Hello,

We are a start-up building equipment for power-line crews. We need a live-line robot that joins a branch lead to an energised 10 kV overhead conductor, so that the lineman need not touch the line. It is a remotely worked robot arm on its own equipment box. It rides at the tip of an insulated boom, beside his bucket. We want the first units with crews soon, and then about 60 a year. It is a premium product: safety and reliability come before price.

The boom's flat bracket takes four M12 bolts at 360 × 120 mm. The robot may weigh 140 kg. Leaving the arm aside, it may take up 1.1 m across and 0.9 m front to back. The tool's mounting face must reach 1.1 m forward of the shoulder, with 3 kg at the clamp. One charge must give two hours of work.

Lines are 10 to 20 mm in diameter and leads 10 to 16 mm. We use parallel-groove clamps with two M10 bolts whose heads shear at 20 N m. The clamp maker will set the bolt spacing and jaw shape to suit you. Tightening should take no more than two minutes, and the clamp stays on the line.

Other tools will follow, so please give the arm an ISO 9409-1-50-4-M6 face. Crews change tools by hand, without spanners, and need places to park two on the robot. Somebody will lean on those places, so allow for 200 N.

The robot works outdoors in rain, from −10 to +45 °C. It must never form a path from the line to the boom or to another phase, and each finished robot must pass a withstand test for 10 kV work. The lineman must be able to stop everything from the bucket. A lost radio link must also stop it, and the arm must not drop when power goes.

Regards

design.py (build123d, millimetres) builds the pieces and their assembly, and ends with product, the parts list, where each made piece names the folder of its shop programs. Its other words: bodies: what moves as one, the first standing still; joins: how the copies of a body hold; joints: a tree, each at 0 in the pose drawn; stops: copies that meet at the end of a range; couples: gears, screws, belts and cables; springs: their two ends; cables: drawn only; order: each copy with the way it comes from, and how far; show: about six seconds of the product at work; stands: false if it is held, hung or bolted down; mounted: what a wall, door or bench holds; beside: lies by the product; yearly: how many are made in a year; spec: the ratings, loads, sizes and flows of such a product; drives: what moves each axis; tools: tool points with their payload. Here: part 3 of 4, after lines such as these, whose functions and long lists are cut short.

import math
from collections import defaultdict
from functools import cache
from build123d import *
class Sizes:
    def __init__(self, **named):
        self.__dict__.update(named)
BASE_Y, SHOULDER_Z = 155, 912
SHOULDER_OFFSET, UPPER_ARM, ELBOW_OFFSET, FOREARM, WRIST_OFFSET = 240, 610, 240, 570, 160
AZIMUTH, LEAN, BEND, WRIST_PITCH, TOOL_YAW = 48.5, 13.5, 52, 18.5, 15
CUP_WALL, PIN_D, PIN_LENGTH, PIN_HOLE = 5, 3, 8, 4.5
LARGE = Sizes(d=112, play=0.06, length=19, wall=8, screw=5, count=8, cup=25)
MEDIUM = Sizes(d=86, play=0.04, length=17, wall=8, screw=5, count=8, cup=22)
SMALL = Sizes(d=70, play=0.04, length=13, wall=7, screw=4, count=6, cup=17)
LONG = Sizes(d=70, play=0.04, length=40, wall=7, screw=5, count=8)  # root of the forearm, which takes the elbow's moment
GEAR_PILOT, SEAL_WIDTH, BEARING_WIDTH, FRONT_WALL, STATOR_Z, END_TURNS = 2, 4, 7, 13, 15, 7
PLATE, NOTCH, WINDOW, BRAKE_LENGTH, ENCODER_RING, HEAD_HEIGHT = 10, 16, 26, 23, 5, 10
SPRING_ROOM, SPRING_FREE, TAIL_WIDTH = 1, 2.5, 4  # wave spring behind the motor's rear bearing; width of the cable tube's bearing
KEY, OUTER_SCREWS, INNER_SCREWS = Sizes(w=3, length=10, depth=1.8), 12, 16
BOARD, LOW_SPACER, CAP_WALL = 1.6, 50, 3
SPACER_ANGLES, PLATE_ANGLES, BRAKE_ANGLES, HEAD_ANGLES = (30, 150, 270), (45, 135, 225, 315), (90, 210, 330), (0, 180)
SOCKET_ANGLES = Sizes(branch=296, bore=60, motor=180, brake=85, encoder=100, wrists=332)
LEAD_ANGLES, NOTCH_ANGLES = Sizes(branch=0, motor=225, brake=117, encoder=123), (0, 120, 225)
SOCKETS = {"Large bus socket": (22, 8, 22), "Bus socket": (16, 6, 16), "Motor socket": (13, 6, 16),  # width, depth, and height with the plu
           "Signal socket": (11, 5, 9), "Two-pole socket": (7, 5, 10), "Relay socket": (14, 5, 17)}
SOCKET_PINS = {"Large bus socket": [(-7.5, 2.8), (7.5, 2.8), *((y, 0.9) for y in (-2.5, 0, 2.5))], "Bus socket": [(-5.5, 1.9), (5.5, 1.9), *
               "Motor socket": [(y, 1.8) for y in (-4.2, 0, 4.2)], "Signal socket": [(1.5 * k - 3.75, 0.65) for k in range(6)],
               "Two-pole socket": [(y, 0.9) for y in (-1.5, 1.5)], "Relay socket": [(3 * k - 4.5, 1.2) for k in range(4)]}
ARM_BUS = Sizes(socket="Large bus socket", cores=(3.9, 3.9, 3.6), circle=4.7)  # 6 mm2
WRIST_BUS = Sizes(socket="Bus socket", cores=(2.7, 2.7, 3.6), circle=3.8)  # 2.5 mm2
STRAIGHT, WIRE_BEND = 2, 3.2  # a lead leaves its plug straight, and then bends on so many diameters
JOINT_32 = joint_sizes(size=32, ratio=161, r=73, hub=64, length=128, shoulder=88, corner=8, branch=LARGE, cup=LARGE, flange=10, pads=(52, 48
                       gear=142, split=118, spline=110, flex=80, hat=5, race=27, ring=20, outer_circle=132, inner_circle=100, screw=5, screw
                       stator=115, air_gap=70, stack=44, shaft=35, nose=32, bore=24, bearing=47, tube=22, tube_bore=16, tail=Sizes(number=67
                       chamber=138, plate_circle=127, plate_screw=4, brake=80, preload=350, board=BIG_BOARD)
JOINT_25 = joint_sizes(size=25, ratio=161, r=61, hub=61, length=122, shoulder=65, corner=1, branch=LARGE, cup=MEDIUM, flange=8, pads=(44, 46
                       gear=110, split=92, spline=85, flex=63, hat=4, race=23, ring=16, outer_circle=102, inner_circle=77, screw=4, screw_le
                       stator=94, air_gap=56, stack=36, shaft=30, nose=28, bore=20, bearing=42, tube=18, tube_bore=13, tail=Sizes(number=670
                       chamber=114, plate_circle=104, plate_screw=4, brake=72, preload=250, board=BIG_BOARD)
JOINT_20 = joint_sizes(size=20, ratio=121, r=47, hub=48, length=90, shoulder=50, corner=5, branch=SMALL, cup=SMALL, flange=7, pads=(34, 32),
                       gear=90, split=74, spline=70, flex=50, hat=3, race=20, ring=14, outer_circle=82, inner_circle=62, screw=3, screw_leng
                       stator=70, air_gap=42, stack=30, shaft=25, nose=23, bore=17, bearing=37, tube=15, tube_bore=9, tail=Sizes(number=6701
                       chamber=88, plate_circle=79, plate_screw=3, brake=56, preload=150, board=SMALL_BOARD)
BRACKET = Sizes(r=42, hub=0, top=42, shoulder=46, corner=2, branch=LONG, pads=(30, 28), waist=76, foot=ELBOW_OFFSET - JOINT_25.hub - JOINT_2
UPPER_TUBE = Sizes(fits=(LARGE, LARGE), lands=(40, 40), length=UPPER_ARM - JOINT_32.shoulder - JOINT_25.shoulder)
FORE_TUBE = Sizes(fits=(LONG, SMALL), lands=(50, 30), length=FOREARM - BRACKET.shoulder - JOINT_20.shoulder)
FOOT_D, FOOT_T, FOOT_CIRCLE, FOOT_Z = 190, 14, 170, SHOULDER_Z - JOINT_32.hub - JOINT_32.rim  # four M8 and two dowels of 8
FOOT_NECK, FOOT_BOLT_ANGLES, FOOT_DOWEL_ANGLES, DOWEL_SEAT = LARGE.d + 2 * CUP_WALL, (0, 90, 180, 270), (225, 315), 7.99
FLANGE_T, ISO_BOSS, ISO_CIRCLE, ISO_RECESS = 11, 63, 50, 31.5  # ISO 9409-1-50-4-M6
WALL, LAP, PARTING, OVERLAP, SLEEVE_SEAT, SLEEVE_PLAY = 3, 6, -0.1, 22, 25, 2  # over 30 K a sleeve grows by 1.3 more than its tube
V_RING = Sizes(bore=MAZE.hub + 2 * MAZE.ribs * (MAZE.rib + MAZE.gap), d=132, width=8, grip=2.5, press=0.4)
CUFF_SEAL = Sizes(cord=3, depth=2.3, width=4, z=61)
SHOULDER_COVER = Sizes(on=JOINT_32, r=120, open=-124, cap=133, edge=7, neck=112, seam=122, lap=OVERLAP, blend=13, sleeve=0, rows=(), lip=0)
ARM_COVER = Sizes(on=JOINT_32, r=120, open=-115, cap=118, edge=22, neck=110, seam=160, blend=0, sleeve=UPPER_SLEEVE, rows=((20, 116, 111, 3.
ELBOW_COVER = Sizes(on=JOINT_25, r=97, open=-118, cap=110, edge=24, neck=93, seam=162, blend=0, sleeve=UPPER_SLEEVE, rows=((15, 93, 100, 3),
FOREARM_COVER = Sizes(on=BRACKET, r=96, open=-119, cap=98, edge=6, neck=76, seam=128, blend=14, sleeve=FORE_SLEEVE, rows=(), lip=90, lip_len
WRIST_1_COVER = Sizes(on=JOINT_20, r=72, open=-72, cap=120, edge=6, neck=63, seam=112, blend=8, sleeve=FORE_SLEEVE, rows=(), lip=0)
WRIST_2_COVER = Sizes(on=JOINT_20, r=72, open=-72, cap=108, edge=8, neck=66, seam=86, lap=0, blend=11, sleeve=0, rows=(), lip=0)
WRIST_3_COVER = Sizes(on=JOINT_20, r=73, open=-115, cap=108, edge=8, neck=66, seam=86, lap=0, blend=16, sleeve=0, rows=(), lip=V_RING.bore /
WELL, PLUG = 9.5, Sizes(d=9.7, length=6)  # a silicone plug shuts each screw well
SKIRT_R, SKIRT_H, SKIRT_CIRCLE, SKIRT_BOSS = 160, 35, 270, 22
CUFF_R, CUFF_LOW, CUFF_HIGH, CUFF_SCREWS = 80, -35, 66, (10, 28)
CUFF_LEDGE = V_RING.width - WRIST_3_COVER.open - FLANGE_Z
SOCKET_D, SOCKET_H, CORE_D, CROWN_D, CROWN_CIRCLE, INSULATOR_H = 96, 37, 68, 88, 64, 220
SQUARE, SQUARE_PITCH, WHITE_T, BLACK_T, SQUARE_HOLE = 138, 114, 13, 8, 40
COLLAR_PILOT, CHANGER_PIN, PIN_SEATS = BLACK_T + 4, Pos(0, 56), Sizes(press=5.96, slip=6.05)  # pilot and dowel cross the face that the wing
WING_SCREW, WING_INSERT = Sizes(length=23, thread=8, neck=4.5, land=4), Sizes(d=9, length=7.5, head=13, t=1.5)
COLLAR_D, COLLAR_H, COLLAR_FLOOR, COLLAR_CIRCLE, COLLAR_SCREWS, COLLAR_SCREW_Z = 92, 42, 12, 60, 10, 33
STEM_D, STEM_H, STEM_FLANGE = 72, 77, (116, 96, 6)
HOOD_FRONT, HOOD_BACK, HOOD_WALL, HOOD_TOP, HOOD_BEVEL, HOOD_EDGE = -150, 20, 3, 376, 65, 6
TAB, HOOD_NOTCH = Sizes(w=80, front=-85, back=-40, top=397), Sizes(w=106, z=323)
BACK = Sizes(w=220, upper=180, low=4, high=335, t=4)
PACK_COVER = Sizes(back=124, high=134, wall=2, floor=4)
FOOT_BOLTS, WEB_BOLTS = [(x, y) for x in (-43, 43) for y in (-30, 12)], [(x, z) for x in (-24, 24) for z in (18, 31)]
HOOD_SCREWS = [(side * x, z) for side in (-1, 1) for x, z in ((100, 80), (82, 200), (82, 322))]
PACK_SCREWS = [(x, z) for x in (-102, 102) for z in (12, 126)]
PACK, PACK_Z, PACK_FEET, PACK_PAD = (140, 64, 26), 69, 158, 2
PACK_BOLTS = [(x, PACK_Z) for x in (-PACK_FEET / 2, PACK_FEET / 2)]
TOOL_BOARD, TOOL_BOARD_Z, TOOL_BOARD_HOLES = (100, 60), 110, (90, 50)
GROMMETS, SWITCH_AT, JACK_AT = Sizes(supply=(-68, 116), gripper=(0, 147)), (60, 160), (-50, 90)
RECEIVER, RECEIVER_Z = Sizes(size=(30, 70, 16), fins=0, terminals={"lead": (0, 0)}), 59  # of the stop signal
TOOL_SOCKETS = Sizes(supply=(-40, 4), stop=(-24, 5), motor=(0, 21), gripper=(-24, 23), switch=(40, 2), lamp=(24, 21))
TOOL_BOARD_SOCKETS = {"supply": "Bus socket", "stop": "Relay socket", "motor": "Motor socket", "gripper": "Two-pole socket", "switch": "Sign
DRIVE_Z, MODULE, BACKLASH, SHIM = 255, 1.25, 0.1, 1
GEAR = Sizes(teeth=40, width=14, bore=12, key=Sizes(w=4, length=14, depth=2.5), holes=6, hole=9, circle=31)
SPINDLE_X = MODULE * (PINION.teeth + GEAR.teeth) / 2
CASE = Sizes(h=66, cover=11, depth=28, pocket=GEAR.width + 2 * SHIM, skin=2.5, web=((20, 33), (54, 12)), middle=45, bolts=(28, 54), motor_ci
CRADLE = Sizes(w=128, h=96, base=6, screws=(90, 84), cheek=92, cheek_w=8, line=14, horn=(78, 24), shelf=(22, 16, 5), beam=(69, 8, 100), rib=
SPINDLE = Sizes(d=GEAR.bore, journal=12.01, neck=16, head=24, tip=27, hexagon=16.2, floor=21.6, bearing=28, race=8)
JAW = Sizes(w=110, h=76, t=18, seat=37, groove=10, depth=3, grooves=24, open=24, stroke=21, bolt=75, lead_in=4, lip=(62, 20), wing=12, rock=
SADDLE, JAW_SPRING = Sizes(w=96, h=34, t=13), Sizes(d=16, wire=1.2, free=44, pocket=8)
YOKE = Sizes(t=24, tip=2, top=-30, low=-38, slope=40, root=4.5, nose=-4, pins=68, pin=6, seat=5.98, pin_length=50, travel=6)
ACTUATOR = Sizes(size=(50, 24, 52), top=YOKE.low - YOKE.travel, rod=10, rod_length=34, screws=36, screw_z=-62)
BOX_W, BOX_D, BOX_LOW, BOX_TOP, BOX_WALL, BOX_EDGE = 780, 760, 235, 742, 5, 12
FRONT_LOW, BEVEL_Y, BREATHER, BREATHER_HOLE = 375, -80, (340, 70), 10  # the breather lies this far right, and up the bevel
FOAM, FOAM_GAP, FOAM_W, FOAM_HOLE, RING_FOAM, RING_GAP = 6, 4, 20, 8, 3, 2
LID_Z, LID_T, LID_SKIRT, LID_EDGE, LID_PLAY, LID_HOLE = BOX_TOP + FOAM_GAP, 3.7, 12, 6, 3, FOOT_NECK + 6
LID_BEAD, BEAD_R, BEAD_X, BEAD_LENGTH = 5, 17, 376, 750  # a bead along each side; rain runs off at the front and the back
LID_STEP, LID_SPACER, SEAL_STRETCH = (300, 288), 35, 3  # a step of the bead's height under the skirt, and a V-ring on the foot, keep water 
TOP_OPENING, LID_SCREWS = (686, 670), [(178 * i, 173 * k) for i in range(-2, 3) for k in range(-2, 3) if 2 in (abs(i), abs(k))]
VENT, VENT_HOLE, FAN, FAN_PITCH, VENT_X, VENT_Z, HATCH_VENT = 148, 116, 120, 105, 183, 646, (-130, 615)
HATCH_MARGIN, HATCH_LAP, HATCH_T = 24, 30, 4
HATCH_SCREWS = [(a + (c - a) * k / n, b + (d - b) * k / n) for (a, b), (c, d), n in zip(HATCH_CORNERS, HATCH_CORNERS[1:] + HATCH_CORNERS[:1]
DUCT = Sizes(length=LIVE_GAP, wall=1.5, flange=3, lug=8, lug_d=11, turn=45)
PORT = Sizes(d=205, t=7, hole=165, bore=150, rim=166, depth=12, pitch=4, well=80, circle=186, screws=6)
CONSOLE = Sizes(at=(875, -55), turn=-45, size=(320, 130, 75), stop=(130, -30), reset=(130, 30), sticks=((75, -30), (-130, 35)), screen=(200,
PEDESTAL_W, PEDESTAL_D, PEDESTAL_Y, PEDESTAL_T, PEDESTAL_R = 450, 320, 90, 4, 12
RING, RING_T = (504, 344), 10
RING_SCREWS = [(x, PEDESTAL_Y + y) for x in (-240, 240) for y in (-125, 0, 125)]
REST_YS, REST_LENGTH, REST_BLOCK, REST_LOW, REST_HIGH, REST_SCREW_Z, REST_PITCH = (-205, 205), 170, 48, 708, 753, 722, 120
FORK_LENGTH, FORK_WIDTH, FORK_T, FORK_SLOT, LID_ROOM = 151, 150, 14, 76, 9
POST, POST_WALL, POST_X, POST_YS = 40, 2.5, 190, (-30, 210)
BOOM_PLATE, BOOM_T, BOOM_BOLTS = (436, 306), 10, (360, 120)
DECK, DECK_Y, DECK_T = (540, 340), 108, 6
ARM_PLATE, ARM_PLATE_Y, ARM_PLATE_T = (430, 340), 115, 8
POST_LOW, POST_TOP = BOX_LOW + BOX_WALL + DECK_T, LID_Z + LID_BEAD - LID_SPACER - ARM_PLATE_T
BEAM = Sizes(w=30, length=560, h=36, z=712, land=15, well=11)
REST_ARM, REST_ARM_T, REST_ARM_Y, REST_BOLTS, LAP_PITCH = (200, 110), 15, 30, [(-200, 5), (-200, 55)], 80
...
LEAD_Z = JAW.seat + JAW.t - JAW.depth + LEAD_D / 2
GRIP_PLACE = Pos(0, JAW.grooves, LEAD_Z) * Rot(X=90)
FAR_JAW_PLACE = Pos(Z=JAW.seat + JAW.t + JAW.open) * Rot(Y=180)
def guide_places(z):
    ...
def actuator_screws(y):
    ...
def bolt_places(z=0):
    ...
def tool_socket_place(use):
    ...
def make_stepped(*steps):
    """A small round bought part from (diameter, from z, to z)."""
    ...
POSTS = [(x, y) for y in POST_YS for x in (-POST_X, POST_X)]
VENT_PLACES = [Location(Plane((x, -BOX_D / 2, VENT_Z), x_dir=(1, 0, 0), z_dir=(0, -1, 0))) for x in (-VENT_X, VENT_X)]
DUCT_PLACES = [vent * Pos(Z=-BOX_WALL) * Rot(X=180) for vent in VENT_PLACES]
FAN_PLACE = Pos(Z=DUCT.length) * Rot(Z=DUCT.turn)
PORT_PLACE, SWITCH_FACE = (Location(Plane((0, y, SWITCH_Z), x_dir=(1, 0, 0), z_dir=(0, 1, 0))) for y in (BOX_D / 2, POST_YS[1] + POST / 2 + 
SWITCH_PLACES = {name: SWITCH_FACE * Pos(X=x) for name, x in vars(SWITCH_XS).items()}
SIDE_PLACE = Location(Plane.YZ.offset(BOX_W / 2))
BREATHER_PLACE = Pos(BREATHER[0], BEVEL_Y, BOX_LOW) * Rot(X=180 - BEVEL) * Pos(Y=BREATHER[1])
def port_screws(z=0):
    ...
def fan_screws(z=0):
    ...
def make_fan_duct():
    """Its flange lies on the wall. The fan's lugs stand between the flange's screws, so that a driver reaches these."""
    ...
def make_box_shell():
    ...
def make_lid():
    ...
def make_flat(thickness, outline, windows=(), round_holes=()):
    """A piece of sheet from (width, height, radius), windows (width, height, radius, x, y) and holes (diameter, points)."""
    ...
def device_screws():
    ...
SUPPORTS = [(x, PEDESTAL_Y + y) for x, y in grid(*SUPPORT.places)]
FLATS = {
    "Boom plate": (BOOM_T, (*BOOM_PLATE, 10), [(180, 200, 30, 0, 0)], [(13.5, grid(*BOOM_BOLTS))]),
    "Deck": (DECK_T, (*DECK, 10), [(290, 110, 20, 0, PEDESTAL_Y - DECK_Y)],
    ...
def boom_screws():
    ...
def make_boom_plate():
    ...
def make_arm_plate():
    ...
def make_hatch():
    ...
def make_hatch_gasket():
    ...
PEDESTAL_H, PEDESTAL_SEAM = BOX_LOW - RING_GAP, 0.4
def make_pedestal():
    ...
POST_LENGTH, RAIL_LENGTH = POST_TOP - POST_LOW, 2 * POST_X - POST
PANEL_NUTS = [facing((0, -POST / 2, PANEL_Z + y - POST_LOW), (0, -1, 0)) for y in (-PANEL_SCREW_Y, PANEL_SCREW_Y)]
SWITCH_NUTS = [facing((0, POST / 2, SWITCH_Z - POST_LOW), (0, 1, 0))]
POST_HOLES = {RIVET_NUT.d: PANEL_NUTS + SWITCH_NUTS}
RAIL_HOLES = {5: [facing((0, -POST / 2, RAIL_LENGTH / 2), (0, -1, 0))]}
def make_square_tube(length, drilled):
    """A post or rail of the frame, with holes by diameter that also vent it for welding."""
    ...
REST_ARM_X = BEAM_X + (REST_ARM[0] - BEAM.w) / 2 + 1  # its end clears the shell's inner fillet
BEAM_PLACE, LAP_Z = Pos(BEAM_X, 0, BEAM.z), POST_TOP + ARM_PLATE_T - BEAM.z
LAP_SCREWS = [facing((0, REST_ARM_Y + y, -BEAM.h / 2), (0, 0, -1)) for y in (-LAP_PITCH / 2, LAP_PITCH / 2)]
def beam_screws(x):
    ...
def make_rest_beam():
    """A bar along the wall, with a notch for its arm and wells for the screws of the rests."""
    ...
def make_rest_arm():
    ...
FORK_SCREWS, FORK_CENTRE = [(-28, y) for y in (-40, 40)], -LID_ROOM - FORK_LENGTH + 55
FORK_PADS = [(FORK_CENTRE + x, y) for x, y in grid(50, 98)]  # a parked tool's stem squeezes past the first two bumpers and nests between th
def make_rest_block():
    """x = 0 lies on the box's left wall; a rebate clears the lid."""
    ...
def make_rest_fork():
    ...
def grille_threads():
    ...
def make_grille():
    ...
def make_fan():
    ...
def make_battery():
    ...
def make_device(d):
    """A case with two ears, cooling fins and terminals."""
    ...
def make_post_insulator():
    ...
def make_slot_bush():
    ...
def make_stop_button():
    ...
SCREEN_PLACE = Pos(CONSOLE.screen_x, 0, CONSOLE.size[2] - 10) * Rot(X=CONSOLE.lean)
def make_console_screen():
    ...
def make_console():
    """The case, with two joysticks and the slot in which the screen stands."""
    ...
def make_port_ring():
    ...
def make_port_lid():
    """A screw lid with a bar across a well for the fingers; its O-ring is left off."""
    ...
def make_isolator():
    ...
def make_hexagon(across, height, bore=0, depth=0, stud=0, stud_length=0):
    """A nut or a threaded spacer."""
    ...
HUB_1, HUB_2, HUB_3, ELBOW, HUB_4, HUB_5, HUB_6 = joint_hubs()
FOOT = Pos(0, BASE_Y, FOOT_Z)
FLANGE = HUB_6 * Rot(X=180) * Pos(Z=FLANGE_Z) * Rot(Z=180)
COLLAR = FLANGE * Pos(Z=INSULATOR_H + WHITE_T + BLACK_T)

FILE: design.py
STEM = COLLAR * Pos(Z=COLLAR_FLOOR) * Rot(Z=TOOL_YAW)
TOOL = STEM * Pos(Z=STEM_H)
DRIVE = TOOL * DRIVE_PLACE
PANEL_FACE = Location(Plane((0, POST_YS[0] - POST / 2 - RIVET_NUT.t - PANEL_T, PANEL_Z), x_dir=(1, 0, 0), z_dir=(0, -1, 0)))


def seat(hub, j):
    return hub * Pos(Z=-j.hub)


def branch(hub, j):
    return seat(hub, j) * branch_place(j)


# Each axis: its joint, the spigot in its output cup, the bodies of its housing and its output, range in degrees, speed, rated and peak torque.
# The motors give 386, 205 and 73 N m for good (torque x ratio x 0.75); rated is the gear's mean limit, and peak is within its limit for start and stop (484, 229, 113).
# The brakes hold 644, 322 and 121 N m, 1.6 times what the arm asks when it is stretched level under full load.
AXES = [Sizes(name=name, j=j, at=seat(hub, j), spigot=spigot, housing=housing, output=output, range=travel, speed=speed, rated=rated, peak=peak) for name, j, hub, spigot, housing, output, travel, speed, rated, peak in (
    ("base", JOINT_32, HUB_1, FOOT, "shoulder", "box", (-175, 175), 85, 280, 480),
    ("shoulder", JOINT_32, HUB_2, branch(HUB_1, JOINT_32), "upper arm", "shoulder", (-175 - LEAN, 175 - LEAN), 85, 280, 480),
    ("elbow", JOINT_25, HUB_3, ELBOW * BRACKET_SPIGOT, "upper arm", "forearm", (-160 - BEND, 160 - BEND), 100, 140, 225),
    ("wrist 1", JOINT_20, HUB_4, branch(HUB_5, JOINT_20), "forearm", "wrist 1 link", (-175, 175), 145, 64, 112),
    ("wrist 2", JOINT_20, HUB_5, branch(HUB_6, JOINT_20), "wrist 1 link", "wrist 2 link", (-175, 175), 145, 64, 112),
    ("tool roll", JOINT_20, HUB_6, FLANGE * FLANGE_SPIGOT, "wrist 2 link", "tool", (-175, 175), 145, 64, 112))]
CARRIED = ("base", "shoulder")  # these two housings turn on their own output flanges

# ================================================================ where each copy sits, what holds it, and the order of assembly
# Steel screws in metal are set with thread locker, all but the wing screws. Cap screws are class 12.9, the countersunk screws of the spigots 10.9.
PLACES, BODIES, JOINS, CABLES = defaultdict(list), defaultdict(list, box=[]), [], []
X, Y, Z = Vector(1, 0, 0), Vector(0, 1, 0), Vector(0, 0, 1)


def numbers(vector):
    return [round(v, 4) + 0.0 for v in vector]


def along(place, way=Z):
    return (place * Pos(way)).position - place.position


def fit(piece, body, *places, on=None, by=None):
    """Places copies of a piece on a body, joined to the copy on if that is given, and gives their names."""
    names = []
    for place in places:
        PLACES[piece].append(place)
        names.append(f"{piece}-{len(PLACES[piece])}")
        JOINS.extend([names[-1], other, by] for other in on or ())
    BODIES[body] += names
    return names


def put(copies, way=None, travel=60, then=None):
    """One step; then is a further straight move on the way out."""
    if then:
        return [{"put": copies, "path": [numbers(way * travel), numbers(then)]}]
    return [{"put": copies, **({"from": numbers(way), "travel": travel} if way else {})}]


def group(name, steps, way=None, travel=60):
    return [{"group": name, "steps": steps}, *put(["@" + name], way, travel)]


def drive_in(piece, body, at, places, travel=45, then=None, **join):
    """Fits screws or pins along their own axes; those that are parallel go in one step."""
    steps = defaultdict(list)
    for place in places:
        steps[tuple(numbers(along(at * place)))] += fit(piece, body, at * place, **join)
    return [step for way, copies in steps.items() for step in put(copies, Vector(way), travel, then)]


def locating_pin(body, spigot, fitting, owner):
    return drive_in("Locating pin", body, spigot, [pin_place(fitting) * Pos(Z=-PIN_LENGTH / 2)], 25, on=owner, by="press")


def spigot_joint(body, spigot, fitting):
    return drive_in(f"Countersunk screw M{fitting.screw}x12", body, spigot, spigot_screws(fitting, fitting.d + 2 * CUP_WALL), 16)


def bearing(number, place, inner, shaft, outer, housing):
    """Two rings, each on its body; a ring whose seat is not named slides on it."""
    return fit(f"Bearing {number} inner", inner, place, on=shaft, by="press") + fit(f"Bearing {number} outer", outer, place, on=housing, by="press")


def spacer_places(j, z):
    return around(2 * j.board.spacers, z, SPACER_ANGLES)


def build_joint(a):
    """The steps that build one joint on the bench, all but its cap."""
    j, at, still, rotor, moving = a.j, a.at, a.housing, a.name + " rotor", a.output
    out, back = a.spigot * Pos(Z=j.rim), along(at)
    part = lambda piece, body, place=at, **join: fit(f"{piece} {j.size}", body, place, **join)
    number, reach, gear_screw = 6800 + j.shaft // 5, j.length + 80, f"Screw M{j.screw}x{j.screw_length}"
    housing, shaft, plate = part("Housing", still), part("Motor shaft", rotor), part("Bearing plate", still)
    stator, magnets = part("Stator", still, on=housing, by="glue"), part("Rotor", rotor, on=shaft, by="glue")
    front_key, rear_key = ([at * p] for p in key_places(j))
    cam = part("Wave generator", rotor, on=shaft, by="press")
    hat = part("Flexspline", still)
    spline = part("Circular spline", moving, out)
    gear = cam + hat + part("Outer race", still) + part("Inner race", moving, out) + spline
    flange = part("Output flange", moving, out)
    tube = part("Cable tube", moving, out, on=flange, by="glue")
    board = fit(j.board.name, still, at * Pos(Z=j.board_z))
    sockets = [name for piece, place in driver_sockets(j.board).values() for name in fit(piece, still, at * Pos(Z=j.board_z + BOARD) * place, on=board, by="solder")]
    a.motor, a.gear = stator + magnets, cam + (hat if a.name in CARRIED else spline)
    return [
        *put(housing), *put(stator, back, reach),
        *group(a.name + " shaft", [*put(shaft), *put(magnets, back, 100), *put(bearing(number, at * Pos(Z=FRONT_WALL - BEARING_WIDTH), rotor, shaft, still, None), -back, 70),
                                   *put(bearing(number, at * Pos(Z=j.plate_z), rotor, shaft, still, None), back, 70),
                                   *put(bearing(j.tail.number, out * Pos(Z=j.tail_z - TAIL_WIDTH), moving, None, rotor, shaft), back, 20),
                                   *put(fit("Key", rotor, *rear_key), along(at, X), 15)], back, reach),
        *put(part("Wave spring", still), back, reach), *put(plate, back, reach), *drive_in(f"Screw M{j.plate_screw}x16", still, at, around(j.plate_circle, j.brake_z, PLATE_ANGLES), 100),
        *put(part("Shaft seal", still, on=housing, by="press"), -back, 70),
        *put(fit("Key", rotor, *front_key), along(at, X), 20), *put(gear, -back, 70),
        *drive_in(gear_screw, still, at, around(j.outer_circle, -j.hat - j.race, spaced(OUTER_SCREWS), down=True), 70),
        *put(part("Tube seal", rotor, on=cam, by="press"), -back, 20),
        *group(a.name + " output", [*put(flange), *put(tube, back, 30)], -back, j.tube_z + j.gear_length + 20),
        *drive_in(gear_screw, moving, out, around(j.inner_circle, -j.gear_length - j.flange, spaced(INNER_SCREWS), down=True), 70),
        *put(part("Brake", still) + part("Brake disc", rotor), back, 90),
        *drive_in("Screw M3x25", still, at, around(j.brake - 8, j.encoder_z - 4, BRAKE_ANGLES), 80),
        *put(part("Motor encoder ring", rotor, on=shaft, by="clamp"), back), *put(part("Encoder head", still), back),
        *drive_in("Screw M3x16", still, at, head_places(j, j.encoder_z + HEAD_HEIGHT)),
        *put(part("Output encoder ring", moving, out, on=tube, by="clamp"), back),
        *drive_in(f"Spacer M3x{LOW_SPACER}", still, at, spacer_places(j, j.brake_z), 80),
        *group(a.name + " board", [*put(board), *put(sockets, back, 15)], back, 30),
        *drive_in(f"Spacer M3x{j.board.spacer}", still, at, spacer_places(j, j.board_z + BOARD), 25), *locating_pin(still, at * branch_place(j), j.branch, housing)]


def close_joint(a):
    """The cap goes on once the links are joined, and the bus cable is threaded and plugged."""
    return put(fit(f"Joint cap {a.j.size}", a.housing, a.at), along(a.at), 70) + drive_in("Button screw M3x8", a.housing, a.at, spacer_places(a.j, a.j.cap_z + CAP_WALL), 15)


def build_link(name, tube, body, first, second, cover):
    """A link's tube on the spigot first, with its sleeve slid over it."""
    sleeve = first * Pos(Z=cover.seam - SLEEVE_SEAT + SLEEVE_PLAY / 2 - cover.on.shoulder)
    return [*put(fit(name + " tube", body, first), along(first), 60), *spigot_joint(body, first, tube.fits[0]), *put(fit(name + " sleeve", body, sleeve), along(first), tube.length),
            *second, *spigot_joint(body, first * tube_ends(tube)[1], tube.fits[1])]


def build_labyrinth(a):
    """Both rings slide over a wrist joint's output before the next joint goes on."""
    out = a.spigot * Pos(Z=a.j.rim)
    a.fixed, a.turning = fit("Fixed labyrinth", a.housing, a.at), fit("Turning labyrinth", a.output, out)
    seal = fit("Wrist seal", a.output, out * Pos(Z=MAZE_FLOOR - V_RING.width), on=a.turning, by="press")
    return put(a.fixed, -along(a.at), 70) + group(a.name + " labyrinth", put(a.turning) + put(seal, along(a.at), 15), -along(a.at), 70)


def build_cover(name, c, body, hub, rings=()):
    """Two halves with silicone in their lap and round their labyrinth rings, four nylon screws, and a plug in the mouth of each well."""
    steps, half, mouth = [], [], math.floor(math.sqrt(c.r ** 2 - (c.on.pads[0] + WELL / 2) ** 2)) - c.on.r
    for side, letter in ((1, "A"), (-1, "B")):
        half, pads = fit(f"{name} cover {letter}", body, hub, on=[*half, *rings], by="glue"), pad_places(c.on, side)
        steps += put(half, along(hub, Y * side), c.r + 15) + drive_in("Nylon screw M4x12", body, seat(hub, c.on), [p * Pos(Z=4) for p in pads], c.r - c.on.r + 15)
        steps += drive_in("Well plug", body, seat(hub, c.on), [p * Pos(Z=mouth) for p in pads], 30, on=half, by="press")
    return steps

def build_arm():
    base, shoulder, elbow, wrist_1, wrist_2, roll = AXES
    joint = lambda a, way: group(a.name + " joint", build_joint(a), way, 45)
    bolt_up = lambda a: spigot_joint(a.output, a.spigot, a.j.cup)
    bracket, flange = fit("Elbow bracket", "forearm", ELBOW), fit("Tool flange", "tool", FLANGE)
    steps = [*joint(base, Z), *bolt_up(base), *joint(shoulder, along(HUB_2)), *bolt_up(shoulder)]
    steps += build_link("Upper arm", UPPER_TUBE, "upper arm", branch(HUB_2, JOINT_32), joint(elbow, along(HUB_2, X)), ARM_COVER)
    steps += group("elbow bracket", [*put(bracket), *locating_pin("forearm", elbow.spigot, MEDIUM, bracket), *locating_pin("forearm", branch(ELBOW, BRACKET), LONG, bracket)], along(ELBOW), 40) + bolt_up(elbow)
    steps += build_link("Forearm", FORE_TUBE, "forearm", branch(ELBOW, BRACKET), joint(wrist_1, along(ELBOW, X)), FOREARM_COVER)
    steps += [*build_labyrinth(wrist_1), *joint(wrist_2, -along(HUB_4)), *bolt_up(wrist_1), *build_labyrinth(wrist_2), *joint(roll, -along(HUB_5)), *bolt_up(wrist_2)]
    steps += group("tool flange", [*put(flange), *locating_pin("tool", roll.spigot, SMALL, flange)], along(FLANGE), 30) + bolt_up(roll)
    return steps + drive_in("Dowel 6x12", "tool", FLANGE, around(ISO_CIRCLE, -5.5, [0]), 15, on=flange, by="press") + [step for a in AXES for step in close_joint(a)]


def build_covers():
    """The skirt's rim is bedded on the lid in silicone."""
    steps, skirt, (wrist_1, wrist_2) = [], None, AXES[3:5]
    for turn in (0, 180):
        at = Pos(0, BASE_Y, LID_Z + LID_T) * Rot(Z=turn)
        skirt = fit("Skirt", "box", at, on=skirt, by="glue")
        steps += put(skirt, Z, 8, along(at, Y) * BOX_D)
        for screw, plug in zip(skirt_screws(LID_BEAD + 4)[:2], skirt_screws(SKIRT_BOSS)):
            away = along(at * screw, X) * BOX_D
            steps += drive_in("Nylon screw M4x16", "box", at, [screw], 43, away) + drive_in("Well plug", "box", at, [plug], 25, away, on=skirt, by="press")
    for cover in (("Shoulder", SHOULDER_COVER, "shoulder", HUB_1), ("Upper arm", ARM_COVER, "upper arm", HUB_2), ("Forearm", FOREARM_COVER, "forearm", ELBOW), ("Elbow", ELBOW_COVER, "upper arm", HUB_3),
                  ("Wrist 3", WRIST_3_COVER, "wrist 2 link", HUB_6, wrist_2.turning), ("Wrist 2", WRIST_2_COVER, "wrist 1 link", HUB_5, wrist_1.turning + wrist_2.fixed),
                  ("Wrist 1", WRIST_1_COVER, "forearm", HUB_4, wrist_1.fixed)):
        steps += build_cover(*cover)
    return steps + drive_in("Wrist seal", "wrist 2 link", FLANGE, [Pos(Z=CUFF_LEDGE - V_RING.width)], 30, on=[f"Wrist 3 cover {half}-1" for half in "AB"], by="press")


def build_cuff():
    steps, cuff = [], None
    for half in (FLANGE * CUFF_TURN, FLANGE * CUFF_TURN * Rot(Z=180)):
        cuff = fit("Cuff", "tool", half, on=cuff, by="glue")
        steps += put(cuff, along(half, Y), CUFF_R + 10) + drive_in("Nylon screw M4x12", "tool", half, [p * Pos(Z=4) for p in cuff_screws()])
        steps += drive_in("Well plug", "tool", half, [p * Pos(Z=CUFF_R - SOCKET_D / 2 - 0.5) for p in cuff_screws()], 30, on=cuff, by="press")
    return steps


def build_coupler():
    up, white, black = along(FLANGE), FLANGE * Pos(Z=INSULATOR_H), FLANGE * Pos(Z=INSULATOR_H + WHITE_T)
    corners, flange = [Pos(x, y) for x, y in grid(SQUARE_PITCH, SQUARE_PITCH)], fit("Insulator flange", "tool", white)
    plate = fit("Changer plate", "tool", black)
    return [*put(fit("Adapter", "tool", FLANGE), up, 20), *drive_in("Screw M6x16", "tool", FLANGE, around(ISO_CIRCLE, 9, spaced(4))),
            *group("insulator", put(fit("Insulator", "tool", FLANGE)) + put(fit("Cuff seal", "tool", FLANGE * Pos(Z=CUFF_SEAL.z)), -up, 70), up, 30),
            *drive_in("Countersunk screw M5x20", "tool", FLANGE, adapter_screws(SOCKET_D), 25),
            *put(flange, up, 20), *drive_in("Countersunk screw M6x25", "tool", white, around(CROWN_CIRCLE, WHITE_T, spaced(4))),
            *drive_in("Dowel 6x12", "tool", black, [CHANGER_PIN * Pos(Z=-7)], 15, on=flange, by="press"),
            *group("changer", [*put(plate), *drive_in("Wing insert", "tool", COLLAR, corners, 15, on=plate, by="press"), *put(fit("Changer collar", "tool", COLLAR), up, 20),
                               *drive_in("Countersunk screw M5x16", "tool", black, around(COLLAR_CIRCLE, 0, spaced(4), down=True))], up, 20),
            *(step for piece, place in (("Large washer M6", Pos()), ("Wave washer", Pos(Z=1.6)), ("Wing screw", Pos(Z=2.1) * Rot(Z=30))) for p in corners
              for step in drive_in(piece, "tool", white, [p * Rot(X=180) * place], WING_SCREW.length + 2, along(white, p.position.normalized()) * BOX_D))]


def build_clamp_drive():
    back = along(DRIVE)
    case, cover = fit("Gear case", "tool", DRIVE), fit("Gear cover", "tool", DRIVE)
    shaft = fit("Gearmotor shaft", "pinion", DRIVE * Pos(Z=CASE_LOW))
    steps = [*put(case), *put(fit("Gearmotor", "tool", DRIVE * Pos(Z=CASE_LOW)) + shaft, -back, 40), *drive_in("Screw M4x16", "tool", DRIVE, around(CASE.motor_circle, CASE_FLOOR - 4, spaced(4))),
             *put(fit("Pinion", "pinion", DRIVE * Pos(Z=PINION_Z), on=shaft, by="glue"), back, 30)]
    for body, at in SPINDLES.items():
        spindle = fit("Spindle", body, at)
        steps += group(body, [*put(spindle), *put(fit("Magnet", body, at * Pos(Z=SPINDLE.floor - 3), on=spindle, by="glue"), back, 20),
                              *put(bearing(6001, at * Pos(Z=CASE_TOP), body, spindle, "tool", cover), -back, 40), *put(fit("Shim", body, at * Pos(Z=CASE_TOP - SHIM)), -back, 40),
                              *put(fit("Gear key", body, at * SPINDLE_KEY), along(at, X), 15), *put(fit("Gear", body, at * Pos(Z=GEAR_Z)), -back, 40),
                              *put(fit("Shim", body, at * Pos(Z=CASE_FLOOR)), -back, 20), *put(bearing(6001, at * Pos(Z=CASE_FLOOR - SPINDLE.race), body, spindle, "tool", case), -back, 20)], back, 40)
    return steps + drive_in("Locating pin", "tool", DRIVE, [Pos(x, y, CASE_TOP - PIN_LENGTH / 2) for x, y in CASE_PINS], 15, on=case, by="press") + put(cover, back, 50)


SPINDLES = {"right spindle": DRIVE * Pos(X=SPINDLE_X) * Rot(Z=180 / GEAR.teeth), "left spindle": DRIVE * Pos(X=-SPINDLE_X)}
BACK_FACE = TOOL * BACK_PLACE
TOOL_BOARD_PLACE = BACK_FACE * Pos(0, TOOL_BOARD_Z, 12)
PACK_PLACE = BACK_FACE * Pos(0, PACK_Z, -PACK_PAD) * Rot(X=180)
RECEIVER_PLACE = BACK_FACE * Pos(0, RECEIVER_Z, BACK.t) * Rot(Z=90)
GRIP = DRIVE * GRIP_PLACE


def build_gripper():
    back, half = along(DRIVE), ACTUATOR.size[1] / 2
    cradle, yoke = fit("Cradle", "tool", DRIVE), fit("Gripper yoke", "gripper", GRIP)
    return [*put(cradle), *drive_in("Insert", "tool", GRIP, actuator_screws(-half), 30, on=cradle, by="press"), *put(yoke, back, 50),
            *drive_in("Dowel 6x50", "gripper", GRIP, [p * Rot(X=180) for p in guide_places(YOKE.top - 0.5)], 60, on=yoke, by="press"),
            *put(fit("Gripper actuator", "tool", GRIP) + fit("Gripper rod", "gripper", GRIP), back, 40), *drive_in("Button screw M4x35", "tool", GRIP, actuator_screws(half)),
            *drive_in("Countersunk screw M5x16", "gripper", GRIP, [Pos(Z=YOKE.top)], 30)]


def build_tool():
    up, back, outside = along(TOOL), along(DRIVE), HOOD_BACK + BACK.t
    plate, board, hood = fit("Back plate", "tool", BACK_FACE), fit("Tool board", "tool", TOOL_BOARD_PLACE), fit("Hood", "tool", TOOL)
    sockets = [name for use, piece in TOOL_BOARD_SOCKETS.items() for name in fit(piece, "tool", TOOL_BOARD_PLACE * tool_socket_place(use) * Pos(Z=BOARD), on=board, by="solder")]
    board_holes = [Pos(x, y) for x, y in grid(*TOOL_BOARD_HOLES)]
    return [*put(fit("Tool stem", "tool", STEM)), *put(fit("Tool foot", "tool", TOOL), up, 20),
            *drive_in("Screw M5x16", "tool", TOOL, [facing((x, y, -STEM_FLANGE[2]), (0, 0, -1)) for x, y in FOOT_BOLTS], 30),
            *group("back plate", [*put(plate), *put(fit("Standoff", "tool", *[TOOL_BOARD_PLACE * p * Pos(Z=-12) for p in board_holes], on=plate, by="press"), back, 20)], back, 30),
            *drive_in("Button screw M5x16", "tool", TOOL, from_behind(WEB_BOLTS, outside)),
            *group("clamp drive", build_clamp_drive(), -back, 45), *drive_in("Countersunk screw M5x25", "tool", BACK_FACE, case_bolts_on_plate()),
            *group("tool board", [*put(board), *put(sockets, -back, 15)], -back, 20),
            *drive_in("Button screw M3x8", "tool", TOOL_BOARD_PLACE * Pos(Z=BOARD), board_holes, 15),
            *drive_in("Grommet", "tool", BACK_FACE, [Pos(*at) * Rot(X=180) for at in vars(GROMMETS).values()], 15, on=plate, by="press"), *drive_in("Tool switch", "tool", BACK_FACE, [Pos(*SWITCH_AT) * Rot(X=180)]),
            *put(fit("Stop receiver", "tool", RECEIVER_PLACE), -back, 20), *drive_in("Button screw M4x8", "tool", RECEIVER_PLACE, [Pos(0, y, 4) for y in ears(RECEIVER)], 20),
            *group("hood", [*put(hood), *drive_in("Insert", "tool", TOOL, from_behind(HOOD_SCREWS), 15, on=hood, by="press"), *drive_in("Lamp", "tool", TOOL, [LAMP_PLACE], 25),
                            *drive_in("Lamp nut", "tool", TOOL, [LAMP_PLACE * Pos(Z=-HOOD_WALL) * Rot(X=180)], 130, back * 140)], -back, 190),
            *drive_in("Button screw M4x10", "tool", TOOL, from_behind(HOOD_SCREWS, outside)),
            *put(fit("Battery pad", "tool", PACK_PLACE * Pos(Z=-PACK_PAD)), back, 15), *put(fit("Tool battery", "tool", PACK_PLACE), back, 30),
            *drive_in("Washer M4", "tool", PACK_PLACE, [Pos(x, 0, 4) for x, _ in PACK_BOLTS]), *drive_in("Button screw M4x12", "tool", PACK_PLACE, [Pos(x, 0, 4.8) for x, _ in PACK_BOLTS]),
            *group("battery cover", [*put(fit("Battery cover", "tool", TOOL)), *drive_in("Charge jack", "tool", TOOL, [JACK_PLACE], 20),
                                     *drive_in("Jack nut", "tool", TOOL, [JACK_PLACE * Pos(Z=-PACK_COVER.wall) * Rot(X=180)], 20)], back, 70),
            *drive_in("Button screw M4x8", "tool", TOOL, from_behind(PACK_SCREWS, outside + PACK_COVER.floor), 110),
            *group("cradle", build_gripper(), back, 110), *drive_in("Button screw M4x10", "tool", DRIVE, [Pos(x, y, BACK.t + CRADLE.base) for x, y in grid(*CRADLE.screws)])]


def load_clamp():
    back = along(DRIVE)
    bolts = [name for k, (body, at) in enumerate(SPINDLES.items(), 1) for name in fit("Clamp bolt", body, at * Pos(Z=JAW.seat) * Rot(X=180), on=[f"Magnet-{k}"], by="magnet")]
    return [*put(bolts, back, 100), *put(fit("Near jaw", "tool", DRIVE * Pos(Z=JAW.seat + JAW.t)), back, 90),
            *drive_in("Jaw spring", "tool", DRIVE, bolt_places(JAW.seat + JAW.t - JAW_SPRING.pocket), 80),
            *put(fit("Far jaw", "far jaw", DRIVE * FAR_JAW_PLACE), back, 40), *put(fit("Saddle nut", "saddle", DRIVE * FAR_JAW_PLACE), back, 30),
            *put(fit("Lead", "tool", DRIVE * Pos(0, JAW.grooves, LEAD_Z)), along(DRIVE, X), 150)]


def build_frame():
    """Fillet welds all round; then the foot's seat and holes are machined, and the frame is painted."""
    deck = fit("Deck", "box", Pos(0, DECK_Y, POST_LOW - DECK_T))
    posts = fit("Post", "box", *[Pos(x, y, POST_LOW) for x, y in POSTS], on=deck, by="weld")
    rails = [name for k, y in enumerate(POST_YS) for name in fit("Rail", "box", Pos(-RAIL_LENGTH / 2, y, POST_TOP - POST / 2) * Rot(Y=90), on=posts[2 * k:2 * k + 2], by="weld")]
    nuts = [step for post, (x, y) in zip(posts, POSTS) for step in drive_in("Rivet nut", "box", Pos(x, y, POST_LOW), PANEL_NUTS if y == POST_YS[0] else SWITCH_NUTS, 20, on=[post], by="crimp")]
    plate = fit("Arm plate", "box", Pos(0, ARM_PLATE_Y, POST_TOP), on=posts + rails, by="weld")
    return [*put(deck), *put(posts, Z, 20), *put(rails, Z), *put(plate, Z, 20), *put(fit("Earth stud", "box", Pos(*EARTH_AT, POST_LOW), on=deck, by="weld"), Z, 20), *nuts,
            *drive_in("Dowel 8x20", "box", FOOT, around(FOOT_CIRCLE, POST_TOP - FOOT_Z, FOOT_DOWEL_ANGLES), 20, on=plate, by="press")]


def build_stand():
    """The boom plate, the post insulators on it, and the frame on them."""
    at, here = Pos(Y=PEDESTAL_Y), Location()
    boom = fit("Boom plate", "box", at)
    return [*put(boom), *drive_in("Weld nut", "box", at, [Pos(x, y, BOOM_T) for x, y in grid(*BOOM_BOLTS)], 20, on=boom, by="weld"),
            *put(fit("Post insulator", "box", *[Pos(x, y, BOOM_T) for x, y in SUPPORTS]), Z, 20), *drive_in("Countersunk screw M10x25", "box", at, boom_screws()),
            *group("frame", build_frame(), Z, 20), *drive_in("Washer M10", "box", here, [Pos(x, y, POST_LOW) for x, y in SUPPORTS]),
            *drive_in("Screw M10x25", "box", here, [Pos(x, y, POST_LOW + 2) for x, y in SUPPORTS])]


BATTERY_PLACE = Pos(0, PEDESTAL_Y, POST_LOW)
HATCH_PLACE = SIDE_PLACE * Pos(Z=FOAM_GAP)


def build_electrics():
    panel = fit("Panel", "box", PANEL_FACE * Pos(Z=-PANEL_T))
    devices = [name for piece, d in DEVICES.items() for name in fit(piece, "box", *[PANEL_FACE * Pos(*p) for p in d.at])]
    return [*put(fit("Battery", "box", BATTERY_PLACE), X, 500), *(step for x, y in grid(*BATTERY_FEET) for step in drive_in("Button screw M5x10", "box", BATTERY_PLACE, [Pos(x, y, 4)], 20, X * x)),
            *group("panel", [*put(panel), *put(devices, -Y, 20), *drive_in("Button screw M4x8", "box", PANEL_FACE, [Pos(x, y, 4) for x, y in device_screws()], 20),
                             *put(fit("Slot bush", "box", PANEL_FACE, on=panel, by="press"), -Y, 20)], -Y, 30),
            *drive_in("Button screw M5x16", "box", PANEL_FACE, [Pos(*p) for p in grid(2 * POST_X, 2 * PANEL_SCREW_Y)], 20),
            *group("switch plate", [*put(fit("Switch plate", "box", SWITCH_FACE * Pos(Z=-PANEL_T))),
                                    *put(fit("Isolator", "box", SWITCH_PLACES["isolator"]) + fit("Charge socket", "box", SWITCH_PLACES["charge"]), Y),
                                    *put(fit("Panel nut", "box", *[p * Pos(Z=-PANEL_T) * Rot(X=180) for p in SWITCH_PLACES.values()]), -Y)], Y),
            *drive_in("Button screw M5x16", "box", SWITCH_FACE, [Pos(X=-POST_X), Pos(X=POST_X)], 20)]


def build_shell():
    shell, here = fit("Box shell", "box", Location()), Location()
    inserts = [Pos(x, y, BOX_TOP) for x, y in LID_SCREWS] + [SIDE_PLACE * Pos(*p) for p in HATCH_SCREWS] + [PORT_PLACE * p for p in port_screws()]
    steps = [*put(shell), *drive_in("Insert", "box", here, inserts, 15, on=shell, by="press"),
             *drive_in("Breather", "box", here, [BREATHER_PLACE], 20), *drive_in("Breather nut", "box", here, [BREATHER_PLACE * Pos(Z=-BOX_WALL) * Rot(X=180)], 20, Z * BOX_TOP - X * 100),
             *put(fit("Grille", "box", *VENT_PLACES), -Y, 20)]
    for k, at in enumerate(DUCT_PLACES, 1):
        duct, fan = fit("Fan duct", "box", at), at * FAN_PLACE
        steps += group(f"duct {k}", put(duct) + drive_in("Insert", "box", fan, fan_screws(), 15, on=duct, by="press"), Y, 60)
        steps += drive_in("Nylon screw M4x14", "box", at, fan_screws(DUCT.flange), DUCT.length + 20, Z * 200)
        steps += put(fit("Fan", "box", fan), Y, 40) + drive_in("Button screw M4x35", "box", fan, fan_screws(25), 100, Z * 200)
    return steps


def bolt_down(screw, at, places):
    return drive_in("Washer M8", "box", at, places) + drive_in(screw, "box", at, [p * Pos(Z=1.6) for p in places])


def build_rests():
    """The rests are screwed through the shell to a beam, whose arm is bonded and screwed into it, and bolted to the frame."""
    here, top, rests = Location(), POST_TOP + ARM_PLATE_T, [Pos(-BOX_W / 2, y) for y in REST_YS]
    beam = fit("Rest beam", "box", BEAM_PLACE)
    arm = fit("Rest arm", "box", Pos(REST_ARM_X, REST_ARM_Y, top), on=beam, by="glue")
    steps = [{"group": "rest frame", "steps": put(beam) + put(arm, Z, 25) + drive_in("Nylon screw M6x35", "box", BEAM_PLACE, LAP_SCREWS)}, *put(["@rest frame"], X, 50, Z * 80),
             *bolt_down("Screw M8x25", here, [Pos(x, y, top + REST_ARM_T) for x, y in REST_BOLTS])]
    steps += put(fit("Rest block", "box", *rests), -X, 20) + drive_in("Button screw M6x35", "box", BEAM_PLACE, beam_screws(BEAM.land - BEAM.w / 2), 80, Z * 60)
    for rest in rests:
        fork, face = fit("Rest fork", "box", rest * Pos(Z=REST_HIGH)), rest * Pos(Z=REST_HIGH + FORK_T)
        steps += put(fork, Z, 20) + drive_in("Countersunk screw M6x30", "box", face, [Pos(*p) for p in FORK_SCREWS])
        steps += drive_in("Rest pad", "box", face, [Pos(*p) for p in FORK_PADS], 20, on=fork, by="press")
    return steps


def build_box():
    here, ring_z, base, vent = Location(), PEDESTAL_H - RING_T, Pos(Y=BASE_Y), HATCH_PLACE * Pos(*HATCH_VENT, HATCH_T)
    pedestal, foot = fit("Pedestal", "box", Pos(Y=PEDESTAL_Y)), fit("Foot", "box", FOOT)
    return [*group("stand", build_stand()), *build_electrics(), *group("shell", build_shell(), -Z, BOX_TOP + 40),
            *group("pedestal", [*put(pedestal), *put(fit("Pedestal flange", "box", Pos(0, PEDESTAL_Y, ring_z), on=pedestal, by="glue"), Z, 20),
                                *put(fit("Pedestal gasket", "box", Pos(0, PEDESTAL_Y, PEDESTAL_H)), Z, 10),
                                *drive_in("Nylon spacer M6", "box", here, [Pos(x, y, PEDESTAL_H) for x, y in RING_SCREWS], 10)], -Z, BOX_LOW + 10),
            *drive_in("Nylon screw M6x25", "box", here, [facing((x, y, ring_z), (0, 0, -1)) for x, y in RING_SCREWS], 30), *build_rests(),
            *group("foot", [*put(foot), *locating_pin("box", FOOT, LARGE, foot)], Z, 30), *bolt_down("Screw M8x25", FOOT, foot_holes(FOOT_BOLT_ANGLES)),
            *drive_in(f"Spacer M4x{LID_SPACER}", "box", base, skirt_screws(POST_TOP + ARM_PLATE_T)),
            *put(fit("Lid gasket", "box", Pos(Z=BOX_TOP)), Z), *drive_in("Nylon spacer M4", "box", here, [Pos(x, y, BOX_TOP) for x, y in LID_SCREWS], 20),
            *put(fit("Lid", "box", Pos(Z=LID_Z)), Z, 70), *drive_in("Nylon screw M4x14", "box", here, [Pos(x, y, LID_Z + LID_T) for x, y in LID_SCREWS], 20),
            *put(fit("Lid seal", "box", base * Pos(Z=LID_Z + LID_BEAD + LID_T), on=foot, by="press"), Z, 40),
            *put(fit("Hatch gasket", "box", SIDE_PLACE), X, 20), *drive_in("Nylon spacer M4", "box", SIDE_PLACE, [Pos(*p) for p in HATCH_SCREWS], 20),
            *group("hatch", [*put(fit("Hatch", "box", HATCH_PLACE)), *put(fit("Grille", "box", vent), X, 20), *drive_in("Nylon screw M4x10", "box", vent * Pos(Z=-HATCH_T), grille_threads(), 20)], X, 20),
            *drive_in("Nylon screw M4x14", "box", HATCH_PLACE, [Pos(*p, HATCH_T) for p in HATCH_SCREWS], 20),
            *put(fit("Port ring", "box", PORT_PLACE) + fit("Port lid", "port lid", PORT_PLACE), Y, 20), *drive_in("Nylon screw M4x14", "box", PORT_PLACE, port_screws(PORT.t), 20)]


CONSOLE_PARTS = {"Console": Location(), "Console screen": SCREEN_PLACE, "Stop button": Pos(*CONSOLE.stop, CONSOLE.size[2]), "Reset button": Pos(*CONSOLE.reset, CONSOLE.size[2])}


def place_console():
    return put([name for piece, place in CONSOLE_PARTS.items() for name in fit(piece, "box", Pos(*CONSOLE.at) * Rot(Z=CONSOLE.turn) * place)], Z)


ORDER = [*build_box(), *build_arm(), *build_covers(), *build_coupler(), *build_cuff(), *group("clamp tool", build_tool(), along(TOOL), 45),
         *drive_in("Countersunk screw M4x16", "tool", COLLAR, collar_screws(COLLAR_D, COLLAR_SCREW_Z), 25), *load_clamp(), *place_console()]


# ================================================================ cables
BUS_COLOURS = ("orange rubber", "black rubber", "grey rubber")


def run(body, at, corners, radius):
    """Points of a cable along straight runs between corners, with bends of that radius."""
    corners = [(at * Pos(*c)).position for c in corners]
    ways = [(b - a).normalized() for a, b in zip(corners, corners[1:])]
    points = [(corners[0], ways[0])]
    for corner, come, go in zip(corners[1:], ways, ways[1:]):
        reach = radius * math.tan(math.radians(come.get_angle(go)) / 2)
        points += [(corner - come * reach, come), (corner + go * reach, go)]
    points.append((corners[-1], ways[-1]))
    return [[body, numbers(p), numbers(way)] for k, (p, way) in enumerate(points) if k == 0 or (p - points[k - 1][0]).length > 0.5]


def backwards(points):
    return [[body, p, numbers(-Vector(way))] for body, p, way in points[::-1]]


def cable(d, finish, *stretches):
    CABLES.append({"d": d, "finish": finish, "through": [point for stretch in stretches for point in stretch]})


def from_socket(a, use, pin, d, x, y, *onward):
    """Up from a plug on a joint's board, across under the cap, down through the board at x, y, and onward."""
    piece, place = driver_sockets(a.j.board)[use]
    start = (place * Pos(0, pin, a.j.board_z + BOARD + SOCKETS[piece][2])).position
    top = start.Z + STRAIGHT + WIRE_BEND * d
    return run(a.housing, a.at, [tuple(start), (start.X, start.Y, top), (x, y, top), (x, y, a.j.board_z), *onward], WIRE_BEND * d)


def polar(r, angle):
    return r * math.cos(math.radians(angle)), r * math.sin(math.radians(angle))


def core(bus, k, toward, coming):
    """Pin, diameter and place in the bundle of a bus core whose plug lies toward that angle; the bus that comes to a board has the other hand."""
    return (*(y for y, _ in SOCKET_PINS[bus.socket][:2]), 0)[k], bus.cores[k], *polar(bus.circle / 2, toward + ((-120, 120, 0) if coming else (-60, 60, 180))[k])


def through_bore(a, bus, k, coming=False):
    """A core between a joint's board and its output, through the cable tube."""
    j, use = a.j, "bore" if bus is a.j.board.bus else "wrists"
    pin, d, x, y = core(bus, k, getattr(SOCKET_ANGLES, use), coming)
    points = from_socket(a, use, pin, d, x, y) + run(a.output, a.at, [(x, y, 10 - j.gear_length), (x, y, -j.gear_length - j.flange)], 0)
    return backwards(points) if coming else points


def through_branch(a, bus, k, coming=False):
    """A core between a joint's board and its branch: through the notch in the board's rim, past the brake and out of the window."""
    pin, d, out, y = core(bus, k, SOCKET_ANGLES.branch / 2 + 90, coming)
    x, z = a.j.board.notches + out, a.j.hub + out
    points = from_socket(a, "branch", pin, d, x, y, (x, y, z), (a.j.shoulder + CUP_WALL, y, z))
    return backwards(points) if coming else points


def joint_leads(a):
    """Motor, brake and encoder leads, each from its socket through a notch in the board's rim."""
    j, down = a.j, numbers(-along(a.at))
    leads = {"motor": (j.board.lead, "black rubber", notch_centre(j) - 3, SOCKET_ANGLES.motor, (j.brake_z + 4, STATOR_Z + j.stack)),
             "brake": (3, "red rubber", j.brake / 2 + 1.5, LEAD_ANGLES.brake, [j.encoder_z - 8]), "encoder": (3, "grey rubber", j.brake / 2 + 0.5, LEAD_ANGLES.encoder, [j.encoder_z + HEAD_HEIGHT - 1.5])}
    for use, (d, finish, r, angle, zs) in leads.items():
        cable(d, finish, from_socket(a, use, 0, d, *polar(j.board.notches, getattr(LEAD_ANGLES, use))), [[a.housing, numbers((a.at * Pos(*polar(r, angle), z)).position), down] for z in zs])


def terminal(device, name, copy=0):
    d = DEVICES[device]
    return (d.at[copy][0] + d.terminals[name][0], d.at[copy][1] + d.terminals[name][1], d.size[2] + TERMINAL)


def on_panel(point):
    return tuple((PANEL_FACE.inverse() * Pos(*point)).position)


def wire(d, finish, start, end, height, *between):
    """A wire from a terminal that stands off the panel to that height, and comes down on another terminal or goes on through between."""
    corners = [start, (*start[:2], height), *(between or [(*end[:2], height)]), end]
    cable(d, finish, run("box", PANEL_FACE, corners, 3.4 * d))

def wire_box():
    red, black, grey, module, relay, converter, controller = "red rubber", "black rubber", "grey rubber", "Power module", "Safety relay", "Converter", "Arm controller"
    pole = {name: on_panel((BATTERY_PLACE * Pos(x, y, BATTERY[2] + 2 * TERMINAL)).position) for name, (x, y) in BATTERY_TERMINALS.items()}
    (switch, level, rear), charge = (on_panel((p * Pos(Z=-50)).position) for p in SWITCH_PLACES.values())
    cable(7, red, run("box", PANEL_FACE, [pole["plus"], (pole["plus"][0], level, pole["plus"][2]), (switch + 5, level, pole["plus"][2]), (switch + 5, level, rear)], 24))
    wire(7, red, terminal("Fuse holder", "in"), (switch - 5, level, rear), 120, (25, 0, 120), (25, 0, -60), (switch - 5, level, rear + 110))
    wire(7, red, terminal("Fuse holder", "out"), terminal("Contactor", "in"), 95)
    wire(7, red, terminal("Contactor", "out"), terminal("Contactor", "in", 1), 95)
    wire(7, red, terminal("Contactor", "out", 1), terminal(module, "plus"), 95)
    wire(7, black, terminal(module, "minus"), pole["minus"], 145, (pole["minus"][0], 0, 145), (pole["minus"][0], 0, pole["minus"][2]))
    cable(5, black, run("box", PANEL_FACE, [pole["charge"], (charge[0], level, pole["charge"][2]), charge], 20))
    wire(3, red, terminal("Fuse holder", "converter"), terminal(converter, "plus"), 70)
    wire(3, black, terminal(module, "return"), terminal(converter, "minus"), 70)
    wire(4, grey, terminal(converter, "controller"), terminal(controller, "supply"), 80)
    wire(4, grey, terminal(converter, "relay"), terminal(relay, "supply"), 105)
    wire(4, grey, terminal(controller, "can"), terminal(module, "can"), 80)
    wire(4, grey, terminal(controller, "watchdog"), terminal(relay, "watchdog"), 95)
    wire(5, "blue rubber", terminal(controller, "net"), terminal("Radio", "net"), 110)
    wire(3, grey, terminal(relay, "coil 1"), terminal("Contactor", "coil"), 90)
    wire(3, grey, terminal(relay, "coil 2"), terminal("Contactor", "coil", 1), 90)
    wire(3, grey, terminal(relay, "mirror 1"), terminal("Contactor", "mirror"), 155)
    wire(3, grey, terminal(relay, "mirror 2"), terminal("Contactor", "mirror", 1), 110)
    wire(3, red, terminal("Fuse holder", "brakes"), terminal(relay, "brakes in"), 170)
    wire(3, red, terminal(relay, "brakes out"), terminal(module, "brakes"), 120)
    wire(4, "yellow rubber", terminal(relay, "transmitter"), terminal("Stop transmitter", "relay"), 95)
    wire(4, grey, terminal(converter, "receiver"), terminal("Console receiver", "supply"), 65)
    wire(3, "blue rubber", terminal(relay, "reset"), terminal("Console receiver", "reset"), 130)
    wire(5, "yellow rubber", terminal(relay, "stop"), terminal("Console receiver", "stop"), 112)
    for name, duct in zip(("fan 1", "fan 2"), DUCT_PLACES):
        wire(3, black, terminal(converter, name), on_panel((duct * FAN_PLACE * Pos(Z=25)).position), 138)
    stud = on_panel((*EARTH_AT, POST_LOW + 16))
    wire(4, "green rubber", terminal(module, "earth"), stud, 90, (stud[0], -195, 90), (stud[0], -195, stud[2]))
    (x, y, z), (_, top, axis) = terminal(module, "arm"), on_panel((0, BASE_Y, POST_TOP))
    for k, finish in enumerate(BUS_COLOURS):
        _, d, u, v = core(ARM_BUS, k, AZIMUTH + SOCKET_ANGLES.bore, True)
        riser = [(x + u, y + v, z), (x + u, y + v, 90 - v), (x + u, -v, 90 - v), (x + u, -v, -80), (u, -v, axis - v), (u, top, axis - v)]
        cable(d, finish, run("box", PANEL_FACE, riser, 20), through_bore(AXES[0], ARM_BUS, k, coming=True))


def wire_arm():
    base, shoulder, elbow, wrist_1, wrist_2, roll = AXES
    thick, thin = ARM_BUS, WRIST_BUS
    for k, finish in enumerate(BUS_COLOURS):
        x, y = core(thin, k, 0, False)[2:]
        bend = run("forearm", ELBOW, [(-x, y, -60), (-x, y, x), (FOREARM / 2, y, x)], 25)
        cable(thick.cores[k], finish, through_branch(base, thick, k), through_bore(shoulder, thick, k, coming=True))
        cable(thick.cores[k], finish, through_branch(shoulder, thick, k), through_branch(elbow, thick, k, coming=True))
        cable(thin.cores[k], finish, through_bore(elbow, thin, k), bend, through_branch(wrist_1, thin, k, coming=True))
        cable(thin.cores[k], finish, through_bore(wrist_1, thin, k), through_branch(wrist_2, thin, k, coming=True))
        cable(thin.cores[k], finish, through_bore(wrist_2, thin, k), through_branch(roll, thin, k, coming=True))
    for a in AXES:
        joint_leads(a)


def wire_tool():
    socket = {use: (x, HOOD_BACK + BACK.t - 12 - BOARD - SOCKETS[TOOL_BOARD_SOCKETS[use]][2], TOOL_BOARD_Z + z) for use, (x, z) in vars(TOOL_SOCKETS).items()}
    lead = lambda d, finish, use, depth, *corners: cable(d, finish, run("tool", TOOL, [socket[use], (socket[use][0], depth, socket[use][2]), *corners], 3.4 * d))
    (gx, gz), (sx, sz), motor_end, lamp = GROMMETS.supply, SWITCH_AT, HOOD_BACK + CASE_LOW - GEARMOTOR_LENGTH, LAMP_PLACE.position
    lead(4, "red rubber", "supply", -22, (gx, -22, gz), (gx, 40, gz), (gx, 40, PACK_Z + PACK[1] / 2))
    lead(4, "black rubber", "motor", -140, (0, -140, DRIVE_Z), (0, motor_end, DRIVE_Z))
    (ax, az), receiver = GROMMETS.gripper, HOOD_BACK - RECEIVER.size[2] - TERMINAL
    lead(3, "black rubber", "gripper", -15, (ax, -15, az), (ax, HOOD_BACK + LEAD_Z - ACTUATOR.size[1] / 2, az))
    lead(5, "yellow rubber", "stop", -27, (0, -27, RECEIVER_Z), (0, receiver, RECEIVER_Z))
    cable(3, "red rubber", run("tool", TOOL, [(*JACK_AT, BACK.low + 13), (*JACK_AT, PACK_Z), (JACK_AT[0], HOOD_BACK + BACK.t + PACK_PAD + PACK[2], PACK_Z)], 20))
    lead(4, "grey rubber", "switch", -20, (sx, -20, sz), (sx, HOOD_BACK + BACK.t - 22, sz))
    lead(4, "grey rubber", "lamp", lamp.Y, (30, lamp.Y, DRIVE_Z + 50), (0, lamp.Y, TAB.top - 45), (0, lamp.Y, TAB.top - 16))


wire_box()
wire_arm()
wire_tool()


def copies(piece, shape):
    return [place * shape for place in PLACES[piece]]


if __name__ == "__main__":
    assembly = Compound(children=[
        *copies("Boom plate", make_boom_plate()),  # Boom plate
        *copies("Deck", make_flat(*FLATS["Deck"])),  # Deck
        *copies("Arm plate", make_arm_plate()),  # Arm plate
        *copies("Rest arm", make_rest_arm()),  # Rest arm
        *copies("Switch plate", make_flat(*FLATS["Switch plate"])),  # Switch plate
        *copies("Panel", make_flat(*FLATS["Panel"])),  # Panel
        *copies("Pedestal flange", make_flat(*FLATS["Pedestal flange"])),  # Pedestal flange
        *copies("Pedestal gasket", make_flat(*FLATS["Pedestal gasket"])),  # Pedestal gasket
        *copies("Lid gasket", make_flat(*FLATS["Lid gasket"])),  # Lid gasket
        *copies("Battery pad", make_flat(*FLATS["Battery pad"])),  # Battery pad
        *copies("Post", make_square_tube(POST_LENGTH, POST_HOLES)),  # Post
        *copies("Rail", make_square_tube(RAIL_LENGTH, RAIL_HOLES)),  # Rail
        *copies("Rest beam", make_rest_beam()),  # Rest beam
        *copies("Box shell", make_box_shell()),  # Box shell
        *copies("Lid", make_lid()),  # Lid
        *copies("Hatch", make_hatch()),  # Hatch
        *copies("Hatch gasket", make_hatch_gasket()),  # Hatch gasket
        *copies("Pedestal", make_pedestal()),  # Pedestal
        *copies("Rest block", make_rest_block()),  # Rest block
        *copies("Rest fork", make_rest_fork()),  # Rest fork
        *copies("Grille", make_grille()),  # Grille
        *copies("Fan", make_fan()),  # Fan
        *copies("Fan duct", make_fan_duct()),  # Fan duct
        *copies("Port ring", make_port_ring()),  # Port ring
        *copies("Port lid", make_port_lid()),  # Port lid
        *copies("Console", make_console()),  # Console
        *copies("Console screen", make_console_screen()),  # Console screen
        *copies("Console receiver", make_device(DEVICES["Console receiver"])),  # Console receiver
        *copies("Battery", make_battery()),  # Battery
        *copies("Slot bush", make_slot_bush()),  # Slot bush
        *copies("Stop button", make_stop_button()),  # Stop button
        *copies("Isolator", make_isolator()),  # Isolator
        *copies("Rest pad", make_stepped((8, -12, 0), (30, 0, 8))),  # Rest pad
        *copies("Charge socket", make_stepped((22, -50, 0), (30, 0, 16))),  # Charge socket
        *copies("Reset button", make_stepped((30, 0, 8), (22, 8, 12))),  # Reset button
        *copies("Breather", make_stepped((BREATHER_HOLE, -12, 0), (16, 0, 3))),  # Breather
        *copies("Breather nut", make_hexagon(15, 4, BREATHER_HOLE)),  # Breather nut
        *copies("Earth stud", make_stepped((18, 0, 2), (8, 2, 16))),  # Earth stud
        *copies("Arm controller", make_device(DEVICES["Arm controller"])),  # Arm controller
        *copies("Safety relay", make_device(DEVICES["Safety relay"])),  # Safety relay
        *copies("Radio", make_device(DEVICES["Radio"])),  # Radio
        *copies("Stop transmitter", make_device(DEVICES["Stop transmitter"])),  # Stop transmitter
        *copies("Converter", make_device(DEVICES["Converter"])),  # Converter
        *copies("Power module", make_device(DEVICES["Power module"])),  # Power module
        *copies("Contactor", make_device(DEVICES["Contactor"])),  # Contactor
        *copies("Fuse holder", make_device(DEVICES["Fuse holder"])),  # Fuse holder
        *copies("Post insulator", make_post_insulator()),  # Post insulator
        *copies("Lid seal", make_ring(FOOT_NECK + 20, FOOT_NECK - SEAL_STRETCH, 0, 5)),  # Lid seal
        *copies("Foot", make_foot()),  # Foot
        *copies("Housing 32", make_housing(JOINT_32)),  # Housing 32
        *copies("Motor shaft 32", make_motor_shaft(JOINT_32)),  # Motor shaft 32
        *copies("Bearing plate 32", make_bearing_plate(JOINT_32)),  # Bearing plate 32
        *copies("Output flange 32", make_output_flange(JOINT_32)),  # Output flange 32
        *copies("Cable tube 32", make_cable_tube(JOINT_32)),  # Cable tube 32
        *copies("Joint cap 32", make_joint_cap(JOINT_32)),  # Joint cap 32
        *copies("Stator 32", make_stator(JOINT_32)),  # Stator 32
        *copies("Rotor 32", make_rotor(JOINT_32)),  # Rotor 32
